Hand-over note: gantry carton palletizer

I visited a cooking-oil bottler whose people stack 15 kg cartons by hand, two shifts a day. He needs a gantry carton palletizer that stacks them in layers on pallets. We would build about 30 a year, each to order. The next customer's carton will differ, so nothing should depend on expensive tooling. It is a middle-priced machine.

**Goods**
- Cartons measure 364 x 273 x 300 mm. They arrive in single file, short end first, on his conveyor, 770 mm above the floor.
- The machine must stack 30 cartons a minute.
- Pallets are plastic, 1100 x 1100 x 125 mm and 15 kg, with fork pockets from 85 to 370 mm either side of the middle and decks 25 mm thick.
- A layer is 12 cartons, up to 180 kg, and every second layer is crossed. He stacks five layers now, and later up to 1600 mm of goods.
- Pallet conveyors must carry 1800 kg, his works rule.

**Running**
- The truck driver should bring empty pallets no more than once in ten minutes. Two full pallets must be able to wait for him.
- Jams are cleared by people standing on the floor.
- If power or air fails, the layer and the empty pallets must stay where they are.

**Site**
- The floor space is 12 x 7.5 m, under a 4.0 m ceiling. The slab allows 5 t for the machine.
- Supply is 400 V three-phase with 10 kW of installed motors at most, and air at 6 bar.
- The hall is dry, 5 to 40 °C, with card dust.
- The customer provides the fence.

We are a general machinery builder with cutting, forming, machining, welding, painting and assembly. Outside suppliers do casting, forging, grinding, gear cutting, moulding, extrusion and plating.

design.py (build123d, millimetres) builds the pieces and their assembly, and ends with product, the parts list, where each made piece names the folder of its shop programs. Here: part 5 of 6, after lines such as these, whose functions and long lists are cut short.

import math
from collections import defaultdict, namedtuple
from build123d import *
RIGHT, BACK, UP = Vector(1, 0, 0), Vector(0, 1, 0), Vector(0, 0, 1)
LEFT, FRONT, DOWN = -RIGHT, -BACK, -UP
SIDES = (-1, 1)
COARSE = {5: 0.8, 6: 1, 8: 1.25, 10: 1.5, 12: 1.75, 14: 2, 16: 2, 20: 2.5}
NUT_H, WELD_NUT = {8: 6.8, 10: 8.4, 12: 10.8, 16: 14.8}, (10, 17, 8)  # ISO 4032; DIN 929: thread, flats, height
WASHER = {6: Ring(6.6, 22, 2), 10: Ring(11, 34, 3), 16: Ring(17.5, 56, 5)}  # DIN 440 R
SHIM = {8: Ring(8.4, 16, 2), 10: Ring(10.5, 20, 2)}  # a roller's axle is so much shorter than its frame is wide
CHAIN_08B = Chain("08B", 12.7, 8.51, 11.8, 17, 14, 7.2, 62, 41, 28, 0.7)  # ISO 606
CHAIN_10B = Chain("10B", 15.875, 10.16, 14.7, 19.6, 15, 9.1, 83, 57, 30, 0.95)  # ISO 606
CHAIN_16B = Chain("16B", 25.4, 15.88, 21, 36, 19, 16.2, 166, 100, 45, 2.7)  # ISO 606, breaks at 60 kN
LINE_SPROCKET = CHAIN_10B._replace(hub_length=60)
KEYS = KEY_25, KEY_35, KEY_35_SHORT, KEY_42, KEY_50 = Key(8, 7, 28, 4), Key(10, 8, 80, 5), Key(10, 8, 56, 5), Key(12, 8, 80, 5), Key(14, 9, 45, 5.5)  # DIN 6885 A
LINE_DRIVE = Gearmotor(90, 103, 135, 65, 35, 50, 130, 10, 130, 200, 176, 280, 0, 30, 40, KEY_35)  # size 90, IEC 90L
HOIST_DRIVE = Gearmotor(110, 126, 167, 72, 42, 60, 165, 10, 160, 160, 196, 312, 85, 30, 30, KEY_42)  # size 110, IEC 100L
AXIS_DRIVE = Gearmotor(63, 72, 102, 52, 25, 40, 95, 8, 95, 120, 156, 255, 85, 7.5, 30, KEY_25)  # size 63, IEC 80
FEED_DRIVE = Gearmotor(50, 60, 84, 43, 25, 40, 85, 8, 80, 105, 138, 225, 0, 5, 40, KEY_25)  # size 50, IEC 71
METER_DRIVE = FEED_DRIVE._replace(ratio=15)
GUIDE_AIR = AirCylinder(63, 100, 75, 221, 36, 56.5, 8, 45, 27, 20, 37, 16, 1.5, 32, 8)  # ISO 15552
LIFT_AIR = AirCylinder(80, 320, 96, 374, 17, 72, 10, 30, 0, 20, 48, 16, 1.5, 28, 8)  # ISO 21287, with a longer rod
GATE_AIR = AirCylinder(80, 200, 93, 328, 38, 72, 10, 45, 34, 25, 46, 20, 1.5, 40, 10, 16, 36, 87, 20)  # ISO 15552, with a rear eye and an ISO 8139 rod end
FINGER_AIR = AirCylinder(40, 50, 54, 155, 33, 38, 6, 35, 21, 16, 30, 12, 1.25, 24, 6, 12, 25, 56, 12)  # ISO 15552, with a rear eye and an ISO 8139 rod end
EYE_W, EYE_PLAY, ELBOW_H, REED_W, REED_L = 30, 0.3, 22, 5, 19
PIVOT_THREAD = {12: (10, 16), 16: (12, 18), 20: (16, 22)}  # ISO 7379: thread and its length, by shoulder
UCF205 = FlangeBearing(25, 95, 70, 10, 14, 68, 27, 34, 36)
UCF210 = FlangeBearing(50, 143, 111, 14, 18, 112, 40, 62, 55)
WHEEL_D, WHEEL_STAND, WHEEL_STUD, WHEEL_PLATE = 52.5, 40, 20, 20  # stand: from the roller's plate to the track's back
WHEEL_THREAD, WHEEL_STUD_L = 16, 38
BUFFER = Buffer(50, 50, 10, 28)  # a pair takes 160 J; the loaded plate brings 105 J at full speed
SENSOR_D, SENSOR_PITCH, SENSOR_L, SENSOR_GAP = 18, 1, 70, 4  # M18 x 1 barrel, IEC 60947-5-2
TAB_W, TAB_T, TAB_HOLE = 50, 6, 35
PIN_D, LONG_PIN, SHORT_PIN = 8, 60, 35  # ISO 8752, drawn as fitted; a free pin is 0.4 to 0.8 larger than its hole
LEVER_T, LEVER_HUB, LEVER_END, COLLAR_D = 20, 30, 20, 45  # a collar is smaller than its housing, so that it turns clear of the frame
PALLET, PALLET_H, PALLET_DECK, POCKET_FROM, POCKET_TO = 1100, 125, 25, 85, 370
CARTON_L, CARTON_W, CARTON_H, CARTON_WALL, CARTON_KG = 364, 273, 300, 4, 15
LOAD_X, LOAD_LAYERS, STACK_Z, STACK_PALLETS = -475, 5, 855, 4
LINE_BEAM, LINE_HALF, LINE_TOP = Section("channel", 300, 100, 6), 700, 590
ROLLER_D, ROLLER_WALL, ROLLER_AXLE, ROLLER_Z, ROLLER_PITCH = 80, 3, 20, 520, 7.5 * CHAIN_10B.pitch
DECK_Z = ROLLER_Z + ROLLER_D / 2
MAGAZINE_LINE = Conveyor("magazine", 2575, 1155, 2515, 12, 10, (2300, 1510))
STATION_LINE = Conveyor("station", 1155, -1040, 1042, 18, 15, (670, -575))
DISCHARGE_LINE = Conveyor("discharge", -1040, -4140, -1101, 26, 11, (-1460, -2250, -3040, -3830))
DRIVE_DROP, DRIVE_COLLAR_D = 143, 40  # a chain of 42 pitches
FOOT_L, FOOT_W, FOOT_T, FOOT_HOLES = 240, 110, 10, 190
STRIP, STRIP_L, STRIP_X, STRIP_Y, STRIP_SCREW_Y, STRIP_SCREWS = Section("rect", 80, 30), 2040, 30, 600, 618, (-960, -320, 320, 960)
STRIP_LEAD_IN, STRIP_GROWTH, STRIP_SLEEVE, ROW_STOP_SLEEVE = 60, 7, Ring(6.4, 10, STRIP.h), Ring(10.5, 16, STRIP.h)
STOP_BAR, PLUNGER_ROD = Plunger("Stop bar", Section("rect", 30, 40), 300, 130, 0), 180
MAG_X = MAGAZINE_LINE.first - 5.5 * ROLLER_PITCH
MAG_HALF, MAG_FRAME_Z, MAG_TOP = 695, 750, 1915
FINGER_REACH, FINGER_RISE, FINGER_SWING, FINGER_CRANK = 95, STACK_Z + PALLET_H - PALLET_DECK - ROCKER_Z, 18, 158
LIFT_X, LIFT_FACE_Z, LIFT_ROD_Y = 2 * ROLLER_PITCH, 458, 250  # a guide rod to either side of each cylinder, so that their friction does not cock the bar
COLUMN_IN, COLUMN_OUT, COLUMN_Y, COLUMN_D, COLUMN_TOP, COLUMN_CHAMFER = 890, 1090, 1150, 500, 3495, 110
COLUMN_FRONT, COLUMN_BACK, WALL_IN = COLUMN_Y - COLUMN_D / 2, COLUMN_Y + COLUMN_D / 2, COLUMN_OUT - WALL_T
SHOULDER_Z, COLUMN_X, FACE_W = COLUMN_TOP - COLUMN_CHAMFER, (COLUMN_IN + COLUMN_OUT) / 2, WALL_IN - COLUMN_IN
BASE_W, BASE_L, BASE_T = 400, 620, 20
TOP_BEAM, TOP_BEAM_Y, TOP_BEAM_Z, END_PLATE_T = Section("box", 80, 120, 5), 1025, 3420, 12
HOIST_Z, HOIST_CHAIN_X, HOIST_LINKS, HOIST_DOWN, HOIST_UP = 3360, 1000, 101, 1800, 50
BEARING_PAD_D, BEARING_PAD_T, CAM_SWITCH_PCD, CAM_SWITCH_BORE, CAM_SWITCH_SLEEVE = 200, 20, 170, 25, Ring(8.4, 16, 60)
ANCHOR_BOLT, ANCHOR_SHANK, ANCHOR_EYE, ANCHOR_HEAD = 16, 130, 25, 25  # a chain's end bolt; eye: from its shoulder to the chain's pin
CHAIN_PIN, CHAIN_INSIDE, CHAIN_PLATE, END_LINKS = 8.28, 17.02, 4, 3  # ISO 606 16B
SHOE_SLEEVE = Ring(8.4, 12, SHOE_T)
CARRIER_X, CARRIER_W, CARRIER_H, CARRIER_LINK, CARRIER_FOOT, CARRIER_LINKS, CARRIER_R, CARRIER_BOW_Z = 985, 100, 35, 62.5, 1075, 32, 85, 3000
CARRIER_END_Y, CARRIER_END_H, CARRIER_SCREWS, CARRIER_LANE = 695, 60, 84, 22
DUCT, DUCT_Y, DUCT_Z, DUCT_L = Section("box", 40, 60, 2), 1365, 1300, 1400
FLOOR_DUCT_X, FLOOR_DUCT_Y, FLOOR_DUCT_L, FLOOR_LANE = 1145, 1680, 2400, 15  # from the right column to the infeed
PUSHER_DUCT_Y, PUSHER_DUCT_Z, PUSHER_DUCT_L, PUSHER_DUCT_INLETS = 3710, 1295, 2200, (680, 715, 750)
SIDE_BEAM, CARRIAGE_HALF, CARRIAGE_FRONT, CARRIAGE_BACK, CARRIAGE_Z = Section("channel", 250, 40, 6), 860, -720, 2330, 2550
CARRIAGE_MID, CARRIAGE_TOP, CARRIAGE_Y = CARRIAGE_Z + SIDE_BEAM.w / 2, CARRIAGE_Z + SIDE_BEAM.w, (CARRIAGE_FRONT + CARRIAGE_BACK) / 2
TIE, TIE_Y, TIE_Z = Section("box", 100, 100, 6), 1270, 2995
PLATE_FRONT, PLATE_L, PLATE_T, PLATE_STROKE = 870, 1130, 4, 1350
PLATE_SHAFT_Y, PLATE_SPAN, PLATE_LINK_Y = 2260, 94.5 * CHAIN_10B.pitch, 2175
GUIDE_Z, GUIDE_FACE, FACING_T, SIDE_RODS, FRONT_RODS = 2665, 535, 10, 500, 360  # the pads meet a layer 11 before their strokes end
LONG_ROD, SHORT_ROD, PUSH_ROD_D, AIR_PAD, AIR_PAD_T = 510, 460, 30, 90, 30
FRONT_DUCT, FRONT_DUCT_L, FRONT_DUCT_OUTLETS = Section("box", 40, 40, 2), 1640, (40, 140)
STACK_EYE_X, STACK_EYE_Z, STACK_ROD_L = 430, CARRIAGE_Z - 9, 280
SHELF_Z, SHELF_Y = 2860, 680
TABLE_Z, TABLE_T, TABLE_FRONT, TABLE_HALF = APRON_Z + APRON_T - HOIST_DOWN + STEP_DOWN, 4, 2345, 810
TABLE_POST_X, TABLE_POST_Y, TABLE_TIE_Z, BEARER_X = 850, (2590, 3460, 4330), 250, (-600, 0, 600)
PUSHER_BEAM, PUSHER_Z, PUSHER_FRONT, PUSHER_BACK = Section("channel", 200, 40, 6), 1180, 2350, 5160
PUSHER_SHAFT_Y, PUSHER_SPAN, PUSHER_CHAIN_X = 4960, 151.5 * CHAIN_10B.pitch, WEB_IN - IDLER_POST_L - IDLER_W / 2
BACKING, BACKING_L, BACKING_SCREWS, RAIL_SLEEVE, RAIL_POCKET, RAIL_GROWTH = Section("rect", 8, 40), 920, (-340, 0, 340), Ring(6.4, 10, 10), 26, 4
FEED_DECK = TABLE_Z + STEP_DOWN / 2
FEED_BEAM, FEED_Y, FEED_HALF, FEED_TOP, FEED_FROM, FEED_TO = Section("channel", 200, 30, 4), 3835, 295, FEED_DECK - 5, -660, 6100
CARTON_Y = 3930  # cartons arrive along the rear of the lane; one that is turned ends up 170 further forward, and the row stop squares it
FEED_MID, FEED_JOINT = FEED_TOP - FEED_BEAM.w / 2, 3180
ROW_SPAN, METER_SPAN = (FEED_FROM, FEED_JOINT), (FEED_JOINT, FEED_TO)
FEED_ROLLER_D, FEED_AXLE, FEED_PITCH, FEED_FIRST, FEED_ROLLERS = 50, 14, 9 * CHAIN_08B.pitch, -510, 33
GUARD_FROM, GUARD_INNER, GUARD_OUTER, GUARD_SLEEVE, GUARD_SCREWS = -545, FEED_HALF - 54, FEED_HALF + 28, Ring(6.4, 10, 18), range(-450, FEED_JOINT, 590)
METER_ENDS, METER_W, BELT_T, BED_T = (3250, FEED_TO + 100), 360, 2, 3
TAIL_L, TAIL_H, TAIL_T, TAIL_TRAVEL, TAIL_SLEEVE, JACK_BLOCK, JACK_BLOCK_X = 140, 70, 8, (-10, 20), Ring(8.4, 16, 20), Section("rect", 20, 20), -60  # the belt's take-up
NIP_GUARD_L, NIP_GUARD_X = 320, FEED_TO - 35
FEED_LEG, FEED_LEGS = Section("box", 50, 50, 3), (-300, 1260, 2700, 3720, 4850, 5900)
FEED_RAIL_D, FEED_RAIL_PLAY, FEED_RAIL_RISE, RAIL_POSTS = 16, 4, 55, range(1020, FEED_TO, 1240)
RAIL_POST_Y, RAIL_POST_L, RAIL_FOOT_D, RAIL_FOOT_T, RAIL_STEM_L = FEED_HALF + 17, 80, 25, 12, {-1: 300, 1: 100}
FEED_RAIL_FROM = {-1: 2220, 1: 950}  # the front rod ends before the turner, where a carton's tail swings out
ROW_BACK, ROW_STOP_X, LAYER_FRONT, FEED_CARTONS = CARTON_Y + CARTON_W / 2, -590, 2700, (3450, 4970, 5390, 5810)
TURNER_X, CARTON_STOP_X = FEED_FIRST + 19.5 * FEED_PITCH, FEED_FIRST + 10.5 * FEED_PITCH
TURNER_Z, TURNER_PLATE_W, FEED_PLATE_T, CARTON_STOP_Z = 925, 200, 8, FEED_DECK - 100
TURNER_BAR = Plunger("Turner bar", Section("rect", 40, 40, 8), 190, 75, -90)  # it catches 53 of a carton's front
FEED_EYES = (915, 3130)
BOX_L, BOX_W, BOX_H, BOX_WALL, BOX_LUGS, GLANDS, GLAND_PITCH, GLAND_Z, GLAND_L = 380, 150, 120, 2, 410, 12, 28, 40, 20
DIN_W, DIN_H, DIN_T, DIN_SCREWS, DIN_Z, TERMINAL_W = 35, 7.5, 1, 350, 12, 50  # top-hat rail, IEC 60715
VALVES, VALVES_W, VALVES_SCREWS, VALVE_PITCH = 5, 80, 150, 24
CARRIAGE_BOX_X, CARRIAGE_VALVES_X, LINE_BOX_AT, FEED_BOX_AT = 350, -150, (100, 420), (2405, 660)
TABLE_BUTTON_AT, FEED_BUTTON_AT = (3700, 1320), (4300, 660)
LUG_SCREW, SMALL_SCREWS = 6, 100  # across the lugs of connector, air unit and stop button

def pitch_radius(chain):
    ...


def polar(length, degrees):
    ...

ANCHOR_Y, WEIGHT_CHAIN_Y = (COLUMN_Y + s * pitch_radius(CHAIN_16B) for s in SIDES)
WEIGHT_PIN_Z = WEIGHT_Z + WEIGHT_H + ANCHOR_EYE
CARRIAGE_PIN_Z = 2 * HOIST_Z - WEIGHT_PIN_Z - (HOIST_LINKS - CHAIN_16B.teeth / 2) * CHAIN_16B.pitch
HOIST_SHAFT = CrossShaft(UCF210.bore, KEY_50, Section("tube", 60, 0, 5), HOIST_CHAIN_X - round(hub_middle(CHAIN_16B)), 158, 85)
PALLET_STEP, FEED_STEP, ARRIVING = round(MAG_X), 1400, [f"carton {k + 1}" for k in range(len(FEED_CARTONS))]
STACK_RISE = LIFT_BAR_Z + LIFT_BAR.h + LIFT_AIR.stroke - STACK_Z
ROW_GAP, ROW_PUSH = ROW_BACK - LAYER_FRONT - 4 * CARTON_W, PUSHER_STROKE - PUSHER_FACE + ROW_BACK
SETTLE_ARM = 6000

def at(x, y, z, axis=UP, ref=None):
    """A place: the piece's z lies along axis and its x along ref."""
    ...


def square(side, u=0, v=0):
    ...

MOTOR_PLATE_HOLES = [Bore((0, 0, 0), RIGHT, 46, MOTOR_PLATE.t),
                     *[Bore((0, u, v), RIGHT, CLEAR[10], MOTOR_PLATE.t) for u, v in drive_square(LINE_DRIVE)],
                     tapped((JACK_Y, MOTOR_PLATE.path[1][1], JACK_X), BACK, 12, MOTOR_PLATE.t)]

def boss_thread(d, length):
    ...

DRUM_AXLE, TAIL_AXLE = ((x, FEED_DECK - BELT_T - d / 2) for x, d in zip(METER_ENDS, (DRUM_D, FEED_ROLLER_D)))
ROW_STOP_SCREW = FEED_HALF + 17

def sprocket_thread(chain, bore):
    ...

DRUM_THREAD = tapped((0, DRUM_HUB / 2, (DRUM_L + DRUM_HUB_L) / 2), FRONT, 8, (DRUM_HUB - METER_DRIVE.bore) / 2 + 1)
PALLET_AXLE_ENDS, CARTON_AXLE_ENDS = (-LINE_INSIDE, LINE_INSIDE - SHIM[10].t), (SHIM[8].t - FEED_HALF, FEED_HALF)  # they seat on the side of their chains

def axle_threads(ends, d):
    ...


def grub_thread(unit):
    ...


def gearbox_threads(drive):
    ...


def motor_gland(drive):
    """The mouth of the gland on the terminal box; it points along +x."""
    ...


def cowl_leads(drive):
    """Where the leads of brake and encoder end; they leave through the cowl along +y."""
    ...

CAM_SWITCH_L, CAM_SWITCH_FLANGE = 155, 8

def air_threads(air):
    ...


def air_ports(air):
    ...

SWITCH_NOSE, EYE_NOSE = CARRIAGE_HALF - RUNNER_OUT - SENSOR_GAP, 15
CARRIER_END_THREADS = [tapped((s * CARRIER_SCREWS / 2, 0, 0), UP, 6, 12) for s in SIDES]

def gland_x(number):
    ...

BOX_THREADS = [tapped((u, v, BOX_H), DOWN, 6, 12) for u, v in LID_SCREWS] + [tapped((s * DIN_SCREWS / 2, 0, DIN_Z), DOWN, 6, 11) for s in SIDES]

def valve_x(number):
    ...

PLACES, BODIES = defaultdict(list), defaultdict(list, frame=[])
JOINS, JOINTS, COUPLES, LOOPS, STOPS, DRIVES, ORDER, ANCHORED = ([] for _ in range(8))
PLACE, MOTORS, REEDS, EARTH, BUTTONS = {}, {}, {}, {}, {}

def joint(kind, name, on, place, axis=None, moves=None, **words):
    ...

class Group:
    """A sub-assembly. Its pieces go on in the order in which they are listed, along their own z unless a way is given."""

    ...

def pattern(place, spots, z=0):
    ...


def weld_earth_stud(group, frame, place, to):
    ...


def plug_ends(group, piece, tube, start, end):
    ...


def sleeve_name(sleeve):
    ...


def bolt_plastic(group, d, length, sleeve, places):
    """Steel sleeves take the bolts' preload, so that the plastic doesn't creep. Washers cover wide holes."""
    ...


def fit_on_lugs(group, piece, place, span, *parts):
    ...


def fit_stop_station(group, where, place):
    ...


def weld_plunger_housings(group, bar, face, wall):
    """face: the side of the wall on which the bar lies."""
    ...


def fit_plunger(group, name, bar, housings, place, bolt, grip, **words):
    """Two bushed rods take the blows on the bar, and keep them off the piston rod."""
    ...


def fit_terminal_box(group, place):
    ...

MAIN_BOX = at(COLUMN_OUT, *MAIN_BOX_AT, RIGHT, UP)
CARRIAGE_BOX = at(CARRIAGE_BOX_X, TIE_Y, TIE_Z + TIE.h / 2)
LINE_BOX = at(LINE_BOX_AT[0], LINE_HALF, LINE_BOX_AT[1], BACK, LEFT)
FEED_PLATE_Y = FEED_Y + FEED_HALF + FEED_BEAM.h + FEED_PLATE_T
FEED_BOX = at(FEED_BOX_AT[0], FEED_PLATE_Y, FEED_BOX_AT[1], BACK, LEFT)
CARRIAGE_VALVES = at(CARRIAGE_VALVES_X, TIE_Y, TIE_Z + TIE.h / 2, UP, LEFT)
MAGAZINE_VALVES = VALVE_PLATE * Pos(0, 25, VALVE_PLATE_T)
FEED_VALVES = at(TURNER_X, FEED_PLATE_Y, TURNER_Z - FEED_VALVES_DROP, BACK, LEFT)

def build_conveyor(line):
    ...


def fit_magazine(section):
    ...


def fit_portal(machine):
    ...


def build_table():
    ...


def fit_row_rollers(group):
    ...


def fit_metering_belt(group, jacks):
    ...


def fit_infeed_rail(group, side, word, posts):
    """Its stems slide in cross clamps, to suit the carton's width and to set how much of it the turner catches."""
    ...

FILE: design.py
def build_infeed():
    group = Group("infeed")
    beams, belt_beams = [], []
    for s, word in zip(SIDES, ("front", "rear")):
        row, belt = [at(sum(span) / 2, FEED_Y + s * FEED_HALF, FEED_MID, LEFT * s, UP) for span in (ROW_SPAN, METER_SPAN)]
        beams.append(group.one(f"Infeed {word} beam", row, UP))
        belt_beams.append(group.weld(f"Metering {word} beam", belt, beams[-1], RIGHT))
    for x in FEED_LEGS:
        ys = [FEED_Y + s * (FEED_HALF - FEED_LEG.w / 2) for s in SIDES]
        posts = [group.weld("Infeed post", at(x, y, FOOT_T), beam, FRONT * s) for s, y, beam in zip(SIDES, ys, beams if x < FEED_JOINT else belt_beams)]
        ANCHORED.extend(group.weld("Post foot plate", at(x, y, 0), post, RIGHT) for y, post in zip(ys, posts))
        group.weld("Infeed tie", at(x, FEED_Y, FEED_TOP - FEED_BEAM.w - 60, BACK), posts, RIGHT)
    stop, turner = at(CARTON_STOP_X, FEED_Y, CARTON_STOP_Z), at(TURNER_X, FEED_PLATE_Y, TURNER_Z, FRONT)
    stop_housings = weld_plunger_housings(group, STOP_BAR, stop * Pos(0, 0, FEED_PLATE_T), group.weld("Carton stop plate", stop, beams, travel=150))
    for place in pattern(at(DRUM_AXLE[0], FEED_Y - FEED_HALF, DRUM_AXLE[1], BACK), square(UCF205.square)):
        group.weld("Weld nut M10", place, belt_beams[0])
    group.weld("Slider bed", at(sum(METER_ENDS) / 2, FEED_Y, FEED_TOP), belt_beams)
    (tail_x, tail_z), rail_posts = TAIL_AXLE, {}
    jacks = {s: at(tail_x, FEED_Y + s * (FEED_HALF + TAIL_T + JACK_BLOCK.w / 2), tail_z, RIGHT) for s in SIDES}
    for s, beam, belt_beam in zip(SIDES, beams, belt_beams):
        rail_posts[s] = [group.weld("Rail post", at(x, FEED_Y + s * RAIL_POST_Y, FEED_TOP), beam if x < FEED_JOINT else belt_beam) for x in RAIL_POSTS if x > FEED_RAIL_FROM[s]]
        tail = group.weld("Tail plate", at(tail_x, FEED_Y + s * FEED_HALF + TAIL_T * (s > 0), tail_z, FRONT), belt_beam, RIGHT)
        group.weld("Jack block", jacks[s] * Pos(0, 0, JACK_BLOCK_X), tail, BACK * s)
    group.weld("Nip guard", at(NIP_GUARD_X, FEED_Y, FEED_TOP - TAIL_H), belt_beams, RIGHT, 400)
    weld_earth_stud(group, "infeed", at(RAIL_POSTS[0], FEED_Y + FEED_HALF + FEED_BEAM.wall, FEED_MID, BACK), beams[1])
    turner_housings = weld_plunger_housings(group, TURNER_BAR, turner * Pos(0, 0, FEED_PLATE_T), group.weld("Turner plate", turner, beams[1], BACK))
    for s in SIDES:
        group.weld("Box strap", at(FEED_BOX_AT[0] + s * BOX_LUGS / 2, FEED_PLATE_Y, FEED_MID, FRONT), beams[1], BACK)
    tabs = [at(x, FEED_Y - FEED_HALF - 12, FEED_TOP, FRONT, UP) for x in FEED_EYES]
    for tab in tabs:
        group.weld("Sensor tab", tab, beams[0])
    group.put("Photo eye", [tab * Pos(TAB_HOLE, 0, TAB_T) for tab in tabs])
    fit_plunger(group, "carton stop", STOP_BAR, stop_housings, stop, "Thread lock bolt M8x20", FEED_PLATE_T)
    fit_metering_belt(group, jacks)
    fit_row_rollers(group)
    group.one("Cylinder spacer", turner * Pos(0, 0, -AIR_PAD_T), BACK)
    fit_plunger(group, "carton turner", TURNER_BAR, turner_housings, turner * Pos(0, 0, -AIR_PAD_T), "Thread lock bolt M8x50", AIR_PAD_T + FEED_PLATE_T)
    for s, word in zip(SIDES, ("front", "rear")):
        fit_infeed_rail(group, s, word, rail_posts[s])
    fit_stop_station(group, "infeed", at(FEED_BUTTON_AT[0], FEED_Y + FEED_HALF + FEED_BEAM.wall, FEED_BUTTON_AT[1], BACK, LEFT))
    fit_terminal_box(group, FEED_BOX)
    fit_on_lugs(group, "Valve manifold", FEED_VALVES, VALVES_SCREWS)
    return group


def settle(drop):
    return math.degrees(drop / (SETTLE_ARM + PALLET / 2))


def fit_goods(machine):
    """Pallets and cartons only lie on the machine."""
    under = machine.one("Pallet", at(LOAD_X, 0, DECK_Z), body="load", path=[LEFT * PALLET_STEP, UP * 400])
    for k in range(LOAD_LAYERS):
        under = machine.fix("rests", "Carton layer", at(LOAD_X, 0, DECK_Z + PALLET_H + k * CARTON_H) * Rot(0, 0, 90 * k), under, LEFT, 1500, "load")
    machine.one("Pallet", at(MAG_X, 0, DECK_Z), RIGHT, 1400, "empty pallet")
    joint("slide", "load", "frame", at(LOAD_X, 0, DECK_Z, LEFT), range=[0, PALLET_STEP], loose=True)
    joint("slide", "empty pallet", "frame", at(MAG_X, 0, DECK_Z, LEFT), range=[0, PALLET_STEP], loose=True, after={"load": PALLET_STEP})
    for k in range(1, STACK_PALLETS):
        under = machine.fix("rests", "Pallet", at(MAG_X, 0, STACK_Z + k * PALLET_H), under if k > 1 else [], UP, 1200, "pallet stack")
    gone = {"load": PALLET_STEP, "empty pallet": PALLET_STEP}
    joint("slide", "next pallet", "frame", at(MAG_X, 0, STACK_Z), range=[DECK_Z - STACK_Z, STACK_RISE], loose=True, after={**gone, "left fingers": FINGER_SWING, "right fingers": FINGER_SWING})
    joint("slide", "pallet stack", "next pallet", at(MAG_X, 0, STACK_Z + PALLET_H), range=[0, STACK_Z - DECK_Z - PALLET_H], loose=True)
    for piece, name, y, z, travel in (("Formed rows", "rows", LAYER_FRONT + 1.5 * CARTON_W, TABLE_Z, ROW_PUSH - ROW_GAP), ("Carton row", "last row", CARTON_Y, FEED_DECK, ROW_PUSH)):
        machine.one(piece, at(0, y, z), UP, 700, name)
        joint("turn-slide", name, "frame", at(0, y + SETTLE_ARM, z, FRONT), about=RIGHT, range={"slide": [0, travel + PLATE_STROKE], "turn": [0, settle(z - DECK_Z - PALLET_H)]},
              loose=True, after=gone)
        gone = {**gone, f"{name}.slide": travel + PLATE_STROKE}
    for k, (name, x) in enumerate(zip(ARRIVING, FEED_CARTONS)):
        machine.one("Carton", at(x, CARTON_Y, FEED_DECK), body=name)
        joint("slide", name, "frame", at(x, CARTON_Y, FEED_DECK, LEFT), range=[0, FEED_STEP], loose=True, after=dict.fromkeys(ARRIVING[:k], FEED_STEP))


def build_machine():
    machine = Group("machine")
    fit_portal(machine)
    for line in (STATION_LINE, DISCHARGE_LINE, MAGAZINE_LINE):
        section = build_conveyor(line)
        if line is MAGAZINE_LINE:
            fit_magazine(section)
        machine.mount(section, FRONT, 2000)
    machine.mount(build_table(), BACK, 500)
    machine.mount(build_infeed(), RIGHT, 2000)
    machine.one("Row stop", at(ROW_STOP_X, FEED_Y, FEED_TOP + STRIP.h / 2, FRONT), UP)
    screws = [at(ROW_STOP_X, FEED_Y + s * ROW_STOP_SCREW, FEED_TOP + STRIP.h) for s in SIDES]
    bolt_plastic(machine, 10, 50, ROW_STOP_SLEEVE, screws)
    machine.put("Lock nut M10", [screw * at(0, 0, -STRIP.h - FEED_BEAM.wall, DOWN) for screw in screws], travel=30)
    duct = Group("floor duct")
    ANCHORED.append(duct.one("Floor duct", at(FLOOR_DUCT_X, FLOOR_DUCT_Y + FLOOR_DUCT_L / 2, DUCT.w / 2, BACK, UP)))
    plug_ends(duct, "Column duct grommet", ANCHORED[-1], -FLOOR_DUCT_L / 2, FLOOR_DUCT_L / 2)
    machine.mount(duct, BACK, 3000)
    fit_goods(machine)
    ORDER.extend(machine.steps)


build_machine()


# ---- Cables and hoses. A way is a list of corners; a body's name in it says what the corners after it are tied to.
# They are tied to the frames every 300; the ties are left out
TRUNK_D, BRANCH_D, MOTOR_D, BUS_D, ENCODER_CABLE_D, LEAD_D, REED_LEAD_D, EARTH_D, MAIN_HOSE_D, WIDE_HOSE_D, HOSE_D = 15, 13, 10, 9, 7, 5, 3, 5, 10, 8, 6
LANE, FLOOR_RUN, UNDER_LINE, UNDER_FEED, ON_CARRIAGE = 16, 30, 275, 520, CARRIAGE_TOP + 6
CABLES = []


def to(x=None, y=None, z=None):
    """The next corner; what is left out stays as it was."""
    return x, y, z


def lead(place, length):
    """An end of a cable, and a corner straight out from it."""
    return [place.position, (place * Pos(0, 0, length)).position]


def into(place, length, order):
    """Goes to an end along the axes in the order given, and then straight in."""
    end, corner = lead(place, length)
    return [*[to(**{axis: getattr(corner, axis.upper())}) for axis in order], corner, end]


def cable(d, *way, finish="black rubber"):
    corners, body = [], "frame"
    for item in way:
        if isinstance(item, str):
            body = item
        else:
            point = Vector(*[old if new is None else new for new, old in zip(item, corners[-1][1] if corners else item)])
            if not corners or (point - corners[-1][1]).length > 0.5:
                corners.append((body, point))
    corners = [corners[0], *[b for a, b, c in zip(corners, corners[1:], corners[2:]) if a[0] != c[0] or (b[1] - a[1]).get_angle(c[1] - b[1]) > 1], corners[-1]]
    runs = [b[1] - a[1] for a, b in zip(corners, corners[1:])]
    through = [[*corners[0], runs[0].normalized()]]
    for (body, corner), before, after in zip(corners[1:], runs, runs[1:]):
        setback = min(5 * d * math.tan(math.radians(before.get_angle(after) / 2)), 0.48 * before.length, 0.48 * after.length)
        through += [[body, corner + run.normalized() * s * setback, run.normalized()] for s, run in zip(SIDES, (before, after))][setback < 0.5:]
    CABLES.append({"d": d, "finish": finish, "through": [*through, [*corners[-1], runs[-1].normalized()]]})


def hose(*way, d=HOSE_D):
    cable(d, *way, finish="dark grey plastic")


def earth_lead(*way):
    cable(EARTH_D, *way, finish="#9fbf30 plastic")


def terminal(box, number, beside_it=0):
    """The terminals behind a gland; thin cables share one, in a seal with several holes."""
    return box * at(gland_x(number), -TERMINAL_W / 2, GLAND_Z + 4 * beside_it, FRONT)


def motor_inlet(axis):
    size, place = MOTORS[axis]
    return place * at(*motor_gland(size), RIGHT)


def encoder_plug(axis):
    size, place = MOTORS[axis]
    return place * at(*cowl_leads(size)[1], BACK)


def sensor_plugs(piece):
    end = at(20, -22, 0, FRONT) if piece == "Clamp on photo eye" else Pos(0, 0, SENSOR_L - (EYE_NOSE if piece == "Photo eye" else SWITCH_NOSE))
    return [place * end for place in PLACES[piece]]


def reed_leads(cylinder):
    return [PLACE[name] * Pos(0, 0, REED_W) for name in REEDS[cylinder]]


def valve_port(manifold, number, side):
    return manifold * at(valve_x(number), 15 * side, 62)


def manifold_end(manifold, side):
    """The air inlet (-1) and the coils' plug (1)."""
    return manifold * at(13 - VALVES_SCREWS / 2, 25 * side, 18, LEFT)


def cylinder_ports(name, air):
    return [PLACE[name] * at(*port, BACK) for port in air_ports(air)]


def carrier_way(lane):
    """From under the main box up the carrier, over its bow and along the right cheek to the carriage's tie."""
    x, run, top = CARRIER_X + CARRIER_LANE * lane, COLUMN_FRONT - CARRIER_H / 2, CARRIER_BOW_Z
    bow = [to(y=CARRIER_END_Y + CARRIER_R + u, z=top + v) for u, v in (polar(CARRIER_R + 2, angle) for angle in range(15, 180, 30))]
    return [to(COLUMN_OUT + 60, z=620 + lane * LANE), to(y=run), to(x), to(z=top - HOIST_DOWN / 2), "carriage", to(z=top - 60), *bow, to(y=CARRIER_END_Y, z=top - 20),
            to(z=SHELF_Z - 80), to(y=CARRIER_END_Y + 100), to(z=SHELF_Z + 40 + lane * LANE), to(CARRIAGE_HALF - 60), to(y=1000 + lane * LANE)]


def floor_way(lane):
    """Through the floor duct, to the rear of the infeed."""
    return [to(FLOOR_DUCT_X + lane * FLOOR_LANE, FLOOR_DUCT_Y - 60, DUCT.w / 2), to(y=FLOOR_DUCT_Y + FLOOR_DUCT_L + 20)]


def hang_hoist_chains():
    # A hoist chain changes its shape as it runs, so between its end links it is drawn as two strands, where its side plates run
    radius, last, strand = pitch_radius(CHAIN_16B), END_LINKS * CHAIN_16B.pitch + CHAIN_16B.height / 2, 2 * CHAIN_PLATE
    for s, word in zip(SIDES, ("left", "right")):
        for x in (s * HOIST_CHAIN_X + a * (CHAIN_16B.width - strand - 2) / 2 for a in SIDES):
            wrap = [["frame", Vector(x, COLUMN_Y, HOIST_Z) + Vector(0, *polar(radius, angle)), Vector(0, *polar(1, angle - 90))] for angle in range(180, -1, -45)]
            through = [["carriage", Vector(x, ANCHOR_Y, CARRIAGE_PIN_Z + last), UP], *wrap, [f"{word} counterweight", Vector(x, WEIGHT_CHAIN_Y, WEIGHT_PIN_Z + last), DOWN]]
            CABLES.append({"d": strand, "finish": "blackened steel", "through": through})


def wire_column():
    duct, duct_top = COLUMN_OUT + 24, DUCT_Z + DUCT_L
    for k, d, offset_y in ((0, TRUNK_D, 20), (1, TRUNK_D, 0), (6, BUS_D, -20)):
        cable(d, *lead(terminal(MAIN_BOX, k), 150 - offset_y), to(z=590 + offset_y), *into(PLACE["Machine connector-1"] * at(offset_y, 70, 28, BACK), 110, ""))
    cable(MOTOR_D, *lead(terminal(MAIN_BOX, 5), 100), to(duct, DUCT_Y - 19), to(z=duct_top + 80), to(1230, 1720, 2930), to(1230, 1800, 3040), *into(motor_inlet("hoist"), 320, ""))
    cable(ENCODER_CABLE_D, *lead(terminal(MAIN_BOX, 9, 1), 100), to(duct, DUCT_Y - 4), to(z=duct_top + 80), to(1240, 1600, 2940), *into(encoder_plug("hoist"), 170, ""))
    behind = COLUMN_BACK + 14
    cable(ENCODER_CABLE_D, *lead(terminal(MAIN_BOX, 9, -1), 100), to(duct, DUCT_Y + 8), to(z=duct_top + 50), to(y=behind, z=duct_top + 140), to(COLUMN_OUT - 20, behind, duct_top + 260), to(z=HOIST_Z + 100), to(COLUMN_IN - 80),
          to(y=TOP_BEAM_Y + TOP_BEAM.w / 2 + 6), to(80 - COLUMN_IN), to(y=behind), *into(PLACE["Cam switch-1"] * at(0, 65, CAM_SWITCH_L - 50, BACK), behind - COLUMN_Y - 65, "xz"))
    low, high = sensor_plugs("Proximity switch")[4:6]
    cable(LEAD_D, *lead(terminal(MAIN_BOX, 10, -1), 100), to(duct, DUCT_Y + 19), to(z=duct_top + 30), to(duct + 20, high.position.Y, duct_top + 90), *into(high, 180, ""))
    cable(LEAD_D, *lead(terminal(MAIN_BOX, 10, 1), 100), *into(low, 50, "yz"))
    cable(LEAD_D, *lead(terminal(MAIN_BOX, 11, -1), 110), to(z=1180), *into(BUTTONS["column"], 40, "y"))
    air = PLACE["Air service unit-1"]
    cable(LEAD_D, *lead(terminal(MAIN_BOX, 11, 1), 90), to(COLUMN_OUT + 75, 1220), *into(air * at(-35, 0, 75, LEFT), 30, "z"))

    for k, d, lane, line_k in ((2, BRANCH_D, 0, 0), (7, BUS_D, 1, 6)):
        cable(d, *lead(terminal(MAIN_BOX, k), 185 + lane * LANE), to(z=FLOOR_RUN + lane * LANE), to(y=LINE_HALF + 110), to(terminal(LINE_BOX, line_k).position.X), *into(terminal(LINE_BOX, line_k), 170, ""))
    cable(BRANCH_D, *lead(terminal(MAIN_BOX, 3), 440), to(z=DUCT.w / 2), *floor_way(-1), *into(terminal(FEED_BOX, 0), 230, "yzx"))
    for k, d, lane, box_k in ((4, MOTOR_D, -1, 5), (8, BUS_D, 0, 6)):
        cable(d, *lead(terminal(MAIN_BOX, k), 130 + lane * LANE), *carrier_way(lane), *into(terminal(CARRIAGE_BOX, box_k), 150, "zx"))
    hose(*lead(air * at(35, 15, 60, RIGHT), 70), *carrier_way(1), to(z=TIE_Z + TIE.h / 2 + 18), *into(manifold_end(CARRIAGE_VALVES, -1), 140, "x"), d=MAIN_HOSE_D)
    hose(*lead(air * at(35, -15, 60, RIGHT), 180), to(z=DUCT.w / 2), *floor_way(1), to(y=FEED_PLATE_Y + 18), to(z=UNDER_FEED), *into(manifold_end(FEED_VALVES, -1), 90, "x"), d=MAIN_HOSE_D)
    hose(*lead(air * at(35, -15, 25, RIGHT), 80), to(z=FLOOR_RUN), to(MAG_X), to(y=LINE_HALF + 200), to(z=ROLLER_Z), to(MAG_X + LIFT_X + 350), *into(manifold_end(MAGAZINE_VALVES, -1), 70, "yxz"), d=MAIN_HOSE_D)
    for size, place in MOTORS.values():
        if size.brake:
            brake, (x, y, _) = cowl_leads(size)[0], motor_gland(size)
            cable(LEAD_D, "carriage" if place is MOTORS["stripper plate"][1] else "frame", *[(place * Pos(*spot)).position for spot in ((x - 15, y, brake[2]), (brake[0], y, brake[2]), brake)])


def wire_carriage():
    left, right = 30 - CARRIAGE_HALF, CARRIAGE_HALF - 8
    cable(MOTOR_D, "carriage", *lead(terminal(CARRIAGE_BOX, 0), 130), to(left), to(z=ON_CARRIAGE + 2), *into(motor_inlet("stripper plate"), 280, "yx"))
    cable(ENCODER_CABLE_D, "carriage", *lead(terminal(CARRIAGE_BOX, 7), 150), to(left - LANE), to(z=ON_CARRIAGE), *into(encoder_plug("stripper plate"), 120, "yx"))
    for k, plug in zip((9, 10), sensor_plugs("Proximity switch")):
        cable(LEAD_D, "carriage", *lead(terminal(CARRIAGE_BOX, k), 200 - 10 * k), to(right), to(z=ON_CARRIAGE), *into(plug, 45, "yx"))
    for s, plug in zip(SIDES, sensor_plugs("Proximity switch")[2:4]):
        cable(LEAD_D, "carriage", *lead(terminal(CARRIAGE_BOX, 2, s), 100), to(s * (CARRIAGE_HALF - 40), z=plug.position.Z), *into(plug, 88, "y"))
    eye = sensor_plugs("Clamp on photo eye")[0]
    cable(LEAD_D, "carriage", *lead(terminal(CARRIAGE_BOX, 11), 120), to(right - 28), to(z=ON_CARRIAGE), to(y=CARRIAGE_FRONT + 120), to(right - 8, CARRIAGE_FRONT + 60), to(y=CARRIAGE_FRONT - 16),
          to(right - 25, z=GUIDE_Z + 60), to(right - 65, z=GUIDE_Z - 10), to(right - 125, z=GUIDE_Z - 70), to(right - 200, z=CARRIAGE_Z), to(STACK_EYE_X + 90, CARRIAGE_FRONT - 80, eye.position.Z), *into(eye, 36, ""))
    cable(ENCODER_CABLE_D, "carriage", *lead(terminal(CARRIAGE_BOX, 8), 170), to(CARRIAGE_VALVES_X + 200), *into(manifold_end(CARRIAGE_VALVES, 1), 50, "y"))
    front, duct_y = TIE_Y - TIE.w / 2 - 25, CARRIAGE_FRONT + SIDE_BEAM.h / 2 + 7

    def along_beam(name, x, z, end, length, outlet=0):
        way = [to(x), to(z=ON_CARRIAGE + z)]
        if name == "Gate cylinder-1":
            return [*way, to(y=end.position.Y + 130), to(z=end.position.Z + length + 20), "gate cylinder", *into(end, length + 20, "")]
        if name == "Guide cylinder-3":
            return [*way, to(y=duct_y), to(FRONT_DUCT_OUTLETS[outlet]), *into(end, length, "yx")]
        return [*way, to(y=150), to(1.1 * x), *into(end, length, "xz")]

    for k, (name, air, x, z) in enumerate((("Guide cylinder-2", GUIDE_AIR, right, 14), ("Gate cylinder-1", GATE_AIR, right - 7, 14), ("Guide cylinder-3", GUIDE_AIR, 8 - right, 14), ("Guide cylinder-1", GUIDE_AIR, -right, 6))):
        d = WIDE_HOSE_D if air is GATE_AIR else HOSE_D
        for s, port in zip(SIDES, cylinder_ports(name, air)):
            hose("carriage", *lead(valve_port(CARRIAGE_VALVES, k, s), 50 - 5 * s), to(y=front + 4 * s), to(z=TIE_Z + LANE * (k % 2)), *along_beam(name, x, z - s * (d + REED_LEAD_D) / 2, port, 50, s > 0), d=d)
        for n, end in enumerate(reed_leads(name)):
            cable(REED_LEAD_D, "carriage", *lead(terminal(CARRIAGE_BOX, 3 + k // 2, k % 2 + n - 1), 90), to(z=TIE_Z - LANE), *along_beam(name, x, z, end, 75))


def wire_line():
    front = LINE_BEAM.h - LINE_HALF
    for k, axis, droop in ((1, "magazine", []), (4, "station", []), (5, "discharge", [to(-1010), to(-1140, z=90), to(-1280), to(-1400, z=UNDER_LINE - LANE)])):
        cable(MOTOR_D, *lead(terminal(LINE_BOX, k), 100), to(z=UNDER_LINE - LANE), to(y=front + k * LANE), *droop, *into(motor_inlet(f"{axis} conveyor"), 200, "xy"))
    near, far, last, empty = sensor_plugs("Photo eye")[:4]
    station, magazine = sensor_plugs("Clamp on photo eye")[1:]
    for k, s, plug, past in ((8, -1, near, 0), (9, -1, far, -290), (9, 1, station, 60), (8, 1, magazine, 90), (10, 1, last, -90)):
        cable(LEAD_D, *lead(terminal(LINE_BOX, k, s), 100), to(z=UNDER_LINE + 3 * s), to(y=front + 4 * s), to(plug.position.X + past), *into(plug, 35, "yz"))
    cable(LEAD_D, *lead(terminal(LINE_BOX, 8), 120), to(y=LINE_HALF + 80), *into(empty, 107, "xz"))
    cable(LEAD_D, *lead(terminal(LINE_BOX, 9), 130), to(y=LINE_HALF + 70), *into(BUTTONS["magazine"], 121, "xy"))
    cable(LEAD_D, *lead(terminal(LINE_BOX, 2), 130), to(y=front), *into(BUTTONS["discharge"], 121, "xy"))
    cable(ENCODER_CABLE_D, *lead(terminal(LINE_BOX, 10, -1), 110), to(y=LINE_HALF + 90), to(MAG_X + MAG_HALF + 15), *into(manifold_end(MAGAZINE_VALVES, 1), 50, "yz"))
    cable(BUS_D, *lead(terminal(LINE_BOX, 7), 100), to(z=BUS_D), to(y=LINE_HALF + 120), to(COLUMN_X + BASE_W / 2 + LANE), to(y=COLUMN_Y + BASE_L / 2), *floor_way(0),
          *into(terminal(FEED_BOX, 6), 210, "yzx"))
    for k, (name, air) in enumerate((("Rocker cylinder-2", FINGER_AIR), ("Lift cylinder-2", LIFT_AIR), ("Lift cylinder-1", LIFT_AIR), ("Rocker cylinder-1", FINGER_AIR))):
        for s, port in zip(SIDES, cylinder_ports(name, air)):
            way = lead(valve_port(MAGAZINE_VALVES, 2 if air is LIFT_AIR else k, s), 55 + 5 * s)
            if air is LIFT_AIR:
                way += [to(z=UNDER_LINE - LANE * k + 4 * s), to(MAG_X + 1.15 * (port.position.X - MAG_X)), to(y=LIFT_ROD_Y - 100), to(port.position.X, port.position.Y + 60), *into(port, 60, "")]
            else:
                way += [to(z=port.position.Z), to(port.position.X + 50), "right fingers cylinder" if k == 0 else "left fingers cylinder", *into(port, 50, "")]
            hose(*way)
    for s, port in zip(SIDES, cylinder_ports("Guide cylinder-4", GUIDE_AIR)):
        hose(*lead(valve_port(MAGAZINE_VALVES, 4, s), 55 + 5 * s), to(z=min(port.position.Z, UNDER_LINE + 4)), to(y=-front), *into(port, 30 - 8 * s, "xy"), d=WIDE_HOSE_D)
    for n, end in enumerate(reed_leads("Rocker cylinder-1") + reed_leads("Rocker cylinder-2")):
        cable(REED_LEAD_D, *lead(terminal(LINE_BOX, 3, n - 1.5), 100 - 3 * n), to(y=LINE_HALF + 100), to(end.position.X + 40 + 3 * n), to(z=end.position.Z),
              "left fingers cylinder" if n < 2 else "right fingers cylinder", *into(end, 40 + 3 * n, ""))
    for n, end in enumerate(reed_leads("Lift cylinder-1") + reed_leads("Lift cylinder-2") + reed_leads("Guide cylinder-4")):
        cable(REED_LEAD_D, *lead(terminal(LINE_BOX, 11, 0.8 * (n - 2)), 100), to(z=UNDER_LINE - 3 * LANE - 3 * n), *into(end, 110 + 3 * n, "yxz"))


def wire_infeed():
    behind, post, end_tube = FEED_PLATE_Y + 122, TABLE_POST_X + 70, PUSHER_Z + PUSHER_BEAM.w

    def to_post(k, s, lane):
        """From the box along the infeed to behind the table's last post."""
        return [*lead(terminal(FEED_BOX, k, s), 100), to(z=UNDER_FEED - lane * LANE), to(post), to(y=PUSHER_DUCT_Y + PUSHER_DUCT_INLETS[lane])]

    def in_duct(rise, way):
        return [to(CARRIAGE_HALF + DUCT.w / 2, z=TABLE_Z), to(z=PUSHER_DUCT_Z + rise), to(y=PUSHER_DUCT_Y + way * (PUSHER_DUCT_L / 2 + 20))]

    for k, axis in ((1, "metering belt"), (4, "row rollers")):
        cable(MOTOR_D, *lead(terminal(FEED_BOX, k), 100), to(z=UNDER_FEED - LANE), to(y=behind), *into(motor_inlet(axis), 130, "xy"))
    for d, k, lane, end in ((MOTOR_D, 5, 1, motor_inlet("pusher")), (ENCODER_CABLE_D, 7, 2, encoder_plug("pusher"))):
        way = [*to_post(k, 0, lane), *in_duct(24 - 10 * lane, 1), to(post + 10, PUSHER_BACK - 220), to(y=PUSHER_BACK - 60, z=end_tube + 90),
               to(post - 80, PUSHER_BACK + lane * LANE, end_tube + 70), to(post - 160, z=end_tube), to(120 - post)]
        cable(d, *way, *(into(end, 260, "zy") if d == MOTOR_D else into(end, 130, "z")))
    near, far = sensor_plugs("Proximity switch")[6:]
    cable(LEAD_D, *to_post(10, -1, 0), *in_duct(-15, -1), *into(near, 45, "xzy"))
    cable(LEAD_D, *to_post(10, 1, 0), *into(far, 30, "zy"))
    for s, plug in zip(SIDES, sensor_plugs("Photo eye")[4:]):
        cable(LEAD_D, *lead(terminal(FEED_BOX, 8, s), 100), to(z=UNDER_FEED + 10), *into(plug, 35, "xy"))
    cable(LEAD_D, *lead(terminal(FEED_BOX, 9, -1), 100), to(z=UNDER_FEED - 3 * LANE), to(-post), to(y=TABLE_POST_Y[2]), *into(BUTTONS["table"], 60, "zyx"))
    cable(LEAD_D, *lead(terminal(FEED_BOX, 9, 1), 100), to(z=UNDER_FEED - 2 * LANE), *into(BUTTONS["infeed"], 138, "xy"))
    cable(ENCODER_CABLE_D, *lead(terminal(FEED_BOX, 11), 110), to(TURNER_X + 200, FEED_PLATE_Y + 18), *into(manifold_end(FEED_VALVES, 1), 50, "z"))
    for s, stop, turner in zip(SIDES, cylinder_ports("Guide cylinder-5", GUIDE_AIR), cylinder_ports("Guide cylinder-6", GUIDE_AIR)):
        hose(*lead(valve_port(FEED_VALVES, 3, s), 50 + 5 * s), to(z=min(stop.position.Z, UNDER_FEED - LANE)), *into(stop, 30 - 8 * s, "xy"))
        hose(*lead(valve_port(FEED_VALVES, 0, s), 50 + 5 * s), *into(turner, 60, "xyz"))


def bond_frames():
    """Columns, carriage, table and conveyors each have an earth lead of 6 mm2 to a stud."""
    earth_lead(*lead(PLACE["Machine connector-1"] * at(0, -70, 28, FRONT), 40), *into(EARTH["right column"], 45, "xz"))
    earth_lead("carriage", *lead(terminal(CARRIAGE_BOX, 1), 100), *into(EARTH["carriage"], 49, ""))
    for s, frame in zip(SIDES, ("station", "magazine")):
        earth_lead(*lead(terminal(LINE_BOX, 2, s), 110), *into(EARTH[frame], 54, "yxz"))
    earth_lead(*lead(EARTH["station"], 40), *into(EARTH["discharge"], 40, ""))
    earth_lead(*lead(EARTH["discharge"], 54), *into(EARTH["left column"], 74, "zy"))
    earth_lead(*lead(terminal(FEED_BOX, 2), 100), to(z=UNDER_FEED - 4 * LANE), *into(EARTH["infeed"], 46, "xz"))
    earth_lead(*lead(EARTH["infeed"], 46), *into(EARTH["table"], 50, "zxy"))


hang_hoist_chains()
wire_column()
wire_carriage()
wire_line()
wire_infeed()
bond_frames()


# ---- What each piece is
STEEL, STAINLESS, SHAFT_STEEL, ROD_STEEL, ALUMINIUM = "mild steel S235", "stainless steel 304", "steel C45", "hardened shaft steel", "aluminium 6063-T6"
RED, GREEN, ZINC, BRIGHT = "#ee4326 paint", "#3fbf7f plastic", "zinc steel", "bright steel"


def made(material, finish, *names):
    return {name: {"folder": name.lower().replace(" ", "_"), "material": material, "finish": finish} for name in names}


def female(holes):
    return [{"male": False, "d": hole.d, "pitch": hole.pitch, "from": hole.at, "to": Vector(hole.at) + Vector(hole.along) * hole.depth} for hole in holes]


def male(d, start, end, pitch=0):
    return [{"male": True, "d": d, "pitch": pitch or COARSE[d], "from": [0, 0, start], "to": [0, 0, end]}]


def bought(what, material, finish, grams, threads=(), **words):
    return {"bought": what, "material": material, "finish": finish, "grams": grams, **({"threads": threads} if threads else {}), **words}


def gearmotor_pieces(kind, size, what, box_kg, motor_kg, box_finish, motor_finish):
    pieces = {f"{kind} gearbox": bought(what, "aluminium", box_finish, 650 * box_kg, female(gearbox_threads(size))),
              f"{kind} worm wheel": bought(what, "steel and bronze", "blackened steel", 250 * box_kg),
              f"{kind} gearbox seal": bought(what, "rubber NBR", "black rubber", 25),
              f"{kind} motor": bought(what, "aluminium", motor_finish, 700 * motor_kg),
              f"{kind} rotor": bought(what, "steel", "steel", 100 * box_kg + 270 * motor_kg),
              f"{kind} fan cowl": bought(what, "steel", motor_finish, 30 * motor_kg)}
    if size.brake:
        pieces[f"{kind} motor brake"] = bought(what, "steel", ZINC, 200 * motor_kg)
        pieces[f"{kind} motor encoder"] = bought(what, "aluminium", "black paint", 300)
    return pieces


def cylinder_pieces(kind, air, body_grams, rod_grams):
    what = f"ISO {15552 if air.collar_length else 21287} air cylinder {air.bore} x {air.stroke}, {round(0.15 * math.pi * air.bore ** 2)} N at 6 bar, cushioned, with flow controls and sensor slots"
    what += ", spherical rear eye and rod end with side spacers" * bool(air.pin) + ", pilot-operated check valves in both ports" * (air in (LIFT_AIR, GATE_AIR)) + ", with hand vents" * (air is GATE_AIR)
    thread = () if air.pin else male(air.thread, air.stand + air.nut, air.stand + air.thread_length, air.pitch)
    return {f"{kind} cylinder": bought(what, "aluminium", "anodised aluminium", body_grams, female(air_threads(air))),
            f"{kind} piston rod": bought(what, "chromed steel C45", "chrome", rod_grams, thread)}


def chain_piece(chain, length):
    links = round(length / chain.pitch) + chain.teeth
    return bought(f"roller chain {chain.name}-1, simplex, {links} pitches", "steel", "blackened steel", round(links * chain.pitch * chain.grams))


def ring_piece(what, ring):
    return bought(f"{what} {ring.bore} x {ring.d} x {ring.t}", "steel", ZINC, round((ring.d ** 2 - ring.bore ** 2) * ring.t / 162))


def sprocket_piece(chain, bore, grams):
    what = f"sprocket {chain.name}-1, {chain.teeth} hardened teeth, hub {chain.hub_length} long, bore {bore} with its keyway timed to the teeth"
    return bought(what, SHAFT_STEEL, "steel", grams, female([sprocket_thread(chain, bore)]))


PALLET_ROLLER = "pallet conveyor roller 80 x 3, double sprocket 10B 15 teeth, axle 20, sealed ball bearings 6204"
CARTON_ROLLER = "conveyor roller 50 x 1.5, double sprocket 08B 14 teeth, axle 14, sealed ball bearings 6002"
TAIL_ROLLER = "belt tail roller 50 x 3, axle 14, sealed ball bearings 6002"
TRACK_ROLLER = "combined track roller bearing 52.5, radial 5.2 kN, axial 1.7 kN, side roller set by an eccentric, stud 20 with thread M16"
CARRIER = "cable carrier 100 x 35, radius 85, with end brackets"
CAM_SWITCH = "geared rotary cam limit switch, 4 positive-opening contacts, hollow shaft 25"
EMERGENCY_STOP = "emergency stop push button 24 V in a die-cast surface box with lugs, two break contacts"
CARD = "#c9a877 paint"
SLEEVES = (STRIP_SLEEVE, ROW_STOP_SLEEVE, SHOE_SLEEVE, CAM_SWITCH_SLEEVE, TAIL_SLEEVE, RAIL_SLEEVE, GUARD_SLEEVE)

MADE = {
    **made(STEEL, RED, "Magazine front beam", "Magazine rear beam", "Station front beam", "Station rear beam", "Discharge front beam", "Discharge rear beam",
           "Conveyor leg", "Conveyor foot plate", "Conveyor tie", "Tension plate", "Pallet end stop", "Magazine pad", "Magazine stub", "Magazine long tube", "Magazine side tube",
           "Magazine sill", "Tube end plate", "Corner post", "Post gusset", "Post strap", "Magazine rim", "Post rim", "Manifold plate", "Rocker housing", "Rod housing", "Pallet finger",
           "Rocker crank", "Pivot boss", "Bridge cleat", "Lift bridge", "Pallet stop bridge", "Lift bar", "Lift tie", "Left column wall", "Right column wall", "Column face", "Carrier column face",
           "Column head plate", "Column cap", "Column base plate", "Counterweight guide", "Hoist stop shelf", "Bearing pad", "Top beam", "Top beam flange", "Sensor tab",
           "Carriage left beam", "Carriage right beam", "Carriage front beam", "Carriage cheek", "Carriage tie", "Hoist anchor arm", "Hoist striker", "Anchor seat",
           "Bearing hanger", "Drive hanger", "Apron beam", "Apron end plate", "Apron packing", "Plate cross tube", "Plate rib", "Plate runner", "Stop bracket", "Squaring plate",
           "Gate lug", "Gate cylinder lug", "Gate crank", "Gate arm", "Post foot plate", "Table post", "Table cross tube", "Table side tube", "Table bearer",
           "Pusher left beam", "Pusher right beam", "Pusher end tube", "Trolley cheek", "Trolley tube", "Pusher arm", "Infeed front beam", "Infeed rear beam",
           "Metering front beam", "Metering rear beam", "Infeed post", "Infeed tie", "Turner plate", "Carton stop plate", "Box strap", "Chain guard",
           "Tail plate", "Jack block", "Nip guard", "Nose rib", "Chain switch tab"),
    **made("structural steel S355", RED, "Hoist track", "Floating hoist track", "Plate track", "Pusher track", "Plate torque tube", "Pusher torque tube"),
    **made(STEEL, "dark grey paint", "Inner counterweight", "Outer counterweight", "Counterweight anchor"),
    **made(STEEL, ZINC, "Shaft collar", "Side push rod", "Front push rod", "Stop bar", "Idler post"),
    **made("structural steel S355", "#9aa0a4 paint", "Hoist torque tube", "Hoist tube socket"),
    **made(STEEL, "blackened steel", "Shaft end disc"),
    **made(SHAFT_STEEL, BRIGHT, "Conveyor drive shaft", "Infeed drive shaft", "Drum shaft", "Hoist left stub", "Hoist right stub", "Axis left stub", "Axis right stub", "Rocker shaft", "Gate shaft"),
    **made(ROD_STEEL, "chrome", "Long guide rod", "Short guide rod", "Stop guide rod"),
    **made(STAINLESS, "stainless steel", "Eye bracket", "Mounting rod", "Stack eye rod", "Apron", "Stripper plate", "Layer bar", "Carrier shelf", "Table top",
           "Table upright", "Slider bed", "Rail post", "Infeed front rod", "Infeed rear rod", "Front rail stem", "Rear rail stem", "Plate nose", "Strip backing bar"),
    **made(ALUMINIUM, "anodised aluminium", "Column duct", "Carriage duct", "Floor duct", "Pusher duct"),
    **made("aluminium 6061-T6", "aluminium", "Conveyor drive spacer", "Hoist drive spacer", "Axis drive spacer", "Infeed drive spacer", "Cylinder spacer", "Turner bar"),
    **made("HDPE", GREEN, "Pallet guide strip", "Table guide strip", "Row stop"),
    **made("acetal (POM)", "white plastic", "Counterweight shoe"),
    **made("rubber NR", "black rubber", "Squaring pad"),
}
MADE["Tension plate"]["threads"] = female(MOTOR_PLATE_HOLES[-1:])
BOUGHT = {
    **gearmotor_pieces("Conveyor", LINE_DRIVE, "worm gearbox 090 30:1 with IEC 90L induction motor 1.5 kW 400 V 1420 rpm, IP55", 13, 14, "#b9bdbd paint", "#566a7c paint"),
    **gearmotor_pieces("Hoist", HOIST_DRIVE, "worm gearbox 110 30:1 with IEC 100L induction motor 2.2 kW 400 V 1430 rpm, spring brake 32 N m, encoder 1024 pulses", 35, 21, "#27407c paint", "#262b40 paint"),
    **gearmotor_pieces("Axis", AXIS_DRIVE, "worm gearbox 063 7.5:1 with IEC 80C induction motor 1.1 kW 400 V 1400 rpm, spring brake 15 N m, encoder 1024 pulses", 6.2, 11.5, "#b9bdbd paint", "#262b40 paint"),
    **gearmotor_pieces("Infeed", FEED_DRIVE, "worm gearbox 050 5:1 with IEC 71C induction motor 0.55 kW 400 V 1370 rpm, IP55", 3.5, 7.5, "#b9bdbd paint", "#566a7c paint"),
    **gearmotor_pieces("Metering", METER_DRIVE, "worm gearbox 050 15:1 with IEC 71C induction motor 0.55 kW 400 V 1370 rpm, IP55", 3.5, 7.5, "#b9bdbd paint", "#566a7c paint"),
    **cylinder_pieces("Guide", GUIDE_AIR, 1680, 680),
    **cylinder_pieces("Lift", LIFT_AIR, 3000, 1250),
    **cylinder_pieces("Gate", GATE_AIR, 3550, 1950),
    **cylinder_pieces("Rocker", FINGER_AIR, 760, 400),
    "Pallet roller": bought(PALLET_ROLLER, "steel", ZINC, 9000),
    "Pallet roller axle": bought(PALLET_ROLLER, "steel", "steel", 3600, female(axle_threads(PALLET_AXLE_ENDS, 10))),
    "Carton roller": bought(CARTON_ROLLER, "steel", ZINC, 1420),
    "Carton roller axle": bought(CARTON_ROLLER, "steel", "steel", 770, female(axle_threads(CARTON_AXLE_ENDS, 8))),
    "Tail roller": bought(TAIL_ROLLER, "steel", ZINC, 2140),
    "Tail roller axle": bought(TAIL_ROLLER, "steel", "steel", 770, female(axle_threads(CARTON_AXLE_ENDS, 8))),
    "Belt drum": bought("belt drive drum 130 x 380, crowned and lagged, bore 25 with keyway", "steel", "black paint", 6500, female([DRUM_THREAD])),
    "Track roller": bought(TRACK_ROLLER, "bearing steel 100Cr6", BRIGHT, 200),
    "Track roller stud": bought(TRACK_ROLLER, "bearing steel 100Cr6", BRIGHT, 300, male(WHEEL_THREAD, 2 - WHEEL_PLATE, -WHEEL_STUD_L)),
    "Hoist bearing": bought("flanged bearing unit UCF210, shaft 50", "cast iron", "#27407c paint", 2100),
    "Hoist bearing ring": bought("flanged bearing unit UCF210, shaft 50", "bearing steel 100Cr6", BRIGHT, 350, female([grub_thread(UCF210)])),
    "Shaft bearing": bought("flanged bearing unit UCF205, shaft 25", "cast iron", "#27407c paint", 745),
    "Shaft bearing ring": bought("flanged bearing unit UCF205, shaft 25", "bearing steel 100Cr6", BRIGHT, 86, female([grub_thread(UCF205)])),
    "Conveyor sprocket": sprocket_piece(LINE_SPROCKET, LINE_DRIVE.bore, 860),
    "Axis sprocket": sprocket_piece(CHAIN_10B, AXIS_DRIVE.bore, 600),
    "Hoist sprocket": sprocket_piece(CHAIN_16B, HOIST_SHAFT.d, 3500),
    "Infeed sprocket": sprocket_piece(CHAIN_08B, FEED_DRIVE.bore, 240),
    "Idler sprocket": bought("idler sprocket 10B-1, 15 teeth, with ball bearing, bore 16", "steel", "steel", 230),
    "Idler bearing": bought("idler sprocket 10B-1, 15 teeth, with ball bearing, bore 16", "bearing steel 100Cr6", BRIGHT, 70),
    "Roller chain loop": chain_piece(CHAIN_10B, 2 * ROLLER_PITCH),
    "Drive chain": chain_piece(CHAIN_10B, ROLLER_PITCH + 2 * math.hypot(ROLLER_PITCH / 2, DRIVE_DROP)),
    "Plate chain": chain_piece(CHAIN_10B, 2 * PLATE_SPAN),
    "Pusher chain": chain_piece(CHAIN_10B, 2 * PUSHER_SPAN),
    "Infeed chain loop": chain_piece(CHAIN_08B, 2 * FEED_PITCH),
    "Attachment link": bought("connecting link 10B-1 with K2 attachments on both sides", "steel", "blackened steel", 35),
    "Hoist chain end": bought(f"roller chain 16B-1, simplex, {HOIST_LINKS} pitches with a connecting link at each end; two ends are one chain", "steel", "blackened steel",
                              round(END_LINKS * CHAIN_16B.pitch * CHAIN_16B.grams)),
    "Chain end bolt": bought(f"anchor bolt M16 x {ANCHOR_SHANK} for 16B-1, class 8.8, stronger than its chain", "steel", ZINC, 330, male(ANCHOR_BOLT, -ANCHOR_EYE, -ANCHOR_EYE - ANCHOR_SHANK)),
    "Metering belt": bought("conveyor belt 360 x 2, rubber face on a bare polyester fabric underside, 6190 long, with lacing", "rubber NBR", "dark grey rubber", 5300),  # its take-up stretches it 0.2%
    "Rubber buffer": bought(f"rubber buffer {BUFFER.d} x {BUFFER.h}, stud M{BUFFER.stud}", "rubber NR", "black rubber", 160, male(BUFFER.stud, 0, -BUFFER.length)),
    "Rod bush": bought("sintered bronze bush 20 x 25 x 40", "sintered bronze", "bronze", 48),
    "Rocker bush": bought("sintered bronze bush 30 x 35 x 40", "sintered bronze", "bronze", 70),
    "Cam switch": bought(CAM_SWITCH, "aluminium", "#3a5596 paint", 3200),
    "Cam switch hub": bought(CAM_SWITCH, "aluminium", "aluminium", 200),
    "Proximity switch": bought("inductive proximity sensor M18, 24 V, range 8, M12 plug", "brass", "nickel", 60, male(SENSOR_D, 0, -SWITCH_NOSE, SENSOR_PITCH)),
    "Photo eye": bought("photoelectric sensor M18, 24 V, diffuse, M12 plug", "brass", "nickel", 60, male(SENSOR_D, 0, -EYE_NOSE, SENSOR_PITCH)),
    "Clamp on photo eye": bought("photoelectric sensor 24 V, diffuse, with clamp for a 12 mm rod", "PBT", "black plastic", 45),
    "Reed switch": bought("clip-on reed switch 24 V for a cylinder's slot, with clamp screw and lead", "PA6", "black plastic", 1),
    "Rod holder": bought("rod clamp 12 mm, stud M6", "PA6", "black plastic", 35, male(LUG_SCREW, 0, -8)),
    "Cross clamp": bought("cross clamp for two 12 mm rods", "PA6", "black plastic", 35),
    "Cable carrier": bought(CARRIER, "PA6", "black plastic", 2600),
    "Cable carrier bow": bought(CARRIER, "PA6", "black plastic", 380),
    "Cable carrier end": bought(CARRIER, "aluminium", "aluminium", 280, female(CARRIER_END_THREADS)),
    "Terminal box": bought("steel terminal box 380 x 150 x 120, IP65, with 12 cable glands and earth stud", "steel", "#c3cabf paint", 3200, female(BOX_THREADS)),
    "Terminal box lid": bought("lid with gasket for terminal box 380 x 150", "steel", "#c3cabf paint", 880),
    "Mounting rail": bought("DIN rail 35 x 7.5, IEC 60715", "steel", ZINC, 135),
    "Terminal strip": bought("24 clip-on double-deck terminal blocks, 2.5 mm2, 24 A", "PA6", "grey plastic", 320),
    "Earth stud": bought("weld-on earth stud M8 with cable lugs and nut", "steel", ZINC, 45),
    "Grommet": bought("cable grommet for a 16 hole, bore 11", "rubber EPDM", "black rubber", 1.5),
    "Hose grommet": bought("cable grommet for a 25 hole, bore 18", "rubber EPDM", "black rubber", 2.5),
    "Column duct grommet": bought("open ribbed insert for tube 60 x 40 x 2", "LDPE", "black plastic", 10),
    "Carriage duct grommet": bought("open ribbed insert for tube 40 x 40 x 2", "LDPE", "black plastic", 7),
    "Tube plug 60": bought("ribbed plug for tube 60 x 60 x 3", "LDPE", "black plastic", 22),
    **{sleeve_name(sleeve): ring_piece("steel spacer sleeve", sleeve) for sleeve in SLEEVES},
    "Remote IO module": bought("clip-on remote IO module 24 V, field bus, 24 inputs, 2 counters, 8 outputs on a supply of their own", "PC", "dark grey plastic", 420),
    "Valve manifold": bought("valve manifold, five 5/2 solenoid valves 24 V 2 W on pressure regulator plates, G1/4", "aluminium", "anodised aluminium", 1400),
    "Magazine manifold": bought("valve manifold, four 5/2 and one 5/3 exhaust-centre solenoid valves 24 V 2 W, G1/4", "aluminium", "anodised aluminium", 1400),
    "Carriage manifold": bought("valve manifold, four 5/2 and one 5/3 exhaust-centre solenoid valves 24 V 2 W on pressure regulator plates, with built-in pressure switch, G1/4", "aluminium", "anodised aluminium", 1400),
    "Machine connector": bought("heavy-duty connector socket 24B, modular, 400 V 16 A, in a surface housing", "aluminium", "grey paint", 650),
    "Air service unit": bought("air filter regulator G1/2 with gauge, lockable shut-off, 24 V dump valve and outlet block", "aluminium", "anodised aluminium", 1300),
    "Stop station": bought(EMERGENCY_STOP, "aluminium", "yellow paint", 380),
    "Stop station head": bought(EMERGENCY_STOP, "PC", "red plastic", 40),
    "Pallet": bought("plastic pallet 1100 x 1100 x 125", "HDPE", "#1560c8 plastic", 15000, prop=True),
    "Carton layer": bought("layer of 12 cartons 364 x 273 x 300", "card", CARD, 12000 * CARTON_KG, prop=True),
    "Formed rows": bought("three rows of 3 cartons 364 x 273 x 300", "card", CARD, 9000 * CARTON_KG, prop=True),
    "Carton row": bought("row of 3 cartons 364 x 273 x 300", "card", CARD, 3000 * CARTON_KG, prop=True),
    "Carton": bought("carton 364 x 273 x 300", "card", CARD, 1000 * CARTON_KG, prop=True),
    **{name: {"bought": "ISO4017 " + name.split()[-1]} for name in PLACES if name.startswith(("Thread lock bolt", "Jack screw", "Service bolt"))},
    **{name: {"bought": "ISO4026 " + name.split()[-1]} for name in PLACES if name.startswith("Set screw")},
    "Button screw M6x10": {"bought": "ISO7380 M6x10"},
    "Thread lock screw M5x12": {"bought": "ISO4762 M5x12"},
    "Countersunk screw M10x55": {"bought": "ISO10642 M10x55"},
    **{f"Lock nut M{d}": {"bought": f"ISO4032 M{d}"} for d in NUT_H},
    "Weld nut M10": bought("hexagon weld nut DIN 929 M10", "steel", RED, 10, female(boss_thread(WELD_NUT[0], WELD_NUT[2]))),
    **{f"Large washer M{d}": ring_piece("washer DIN 440 R,", washer) for d, washer in WASHER.items()},
    **{f"Axle shim M{d}": ring_piece("shim washer", shim) for d, shim in SHIM.items()},
    **{f"Spring pin {PIN_D}x{n}": bought(f"spring pin ISO8752 {PIN_D} x {n}", "spring steel", "blackened steel", round(PIN_D ** 2 * n / 270)) for n in (SHORT_PIN, COLLAR_D, LONG_PIN)},
    **{f"Key {k.w}x{k.h}x{k.length}": bought(f"parallel key DIN6885 A {k.w} x {k.h} x {k.length}", SHAFT_STEEL, "steel", round(k.w * k.h * k.length / 135)) for k in KEYS},
    **{f"Shoulder screw {d}x{EYE_W}": bought(f"shoulder screw ISO7379 {d} x {EYE_W}, M{thread}", "steel", "blackened steel", 5 * d, male(thread, -EYE_W, -EYE_W - length))
       for d, (thread, length) in PIVOT_THREAD.items()},
}


# ---- One cycle: the full load leaves, an empty pallet takes its place and gets its first layer, and the magazine sets the next one down
def layer(pushed):
    return {"last row.slide": pushed, "rows.slide": pushed - ROW_GAP}


def lowered(level):
    return {f"{name}.turn": settle(z - level) for name, z in (("rows", TABLE_Z), ("last row", FEED_DECK))}
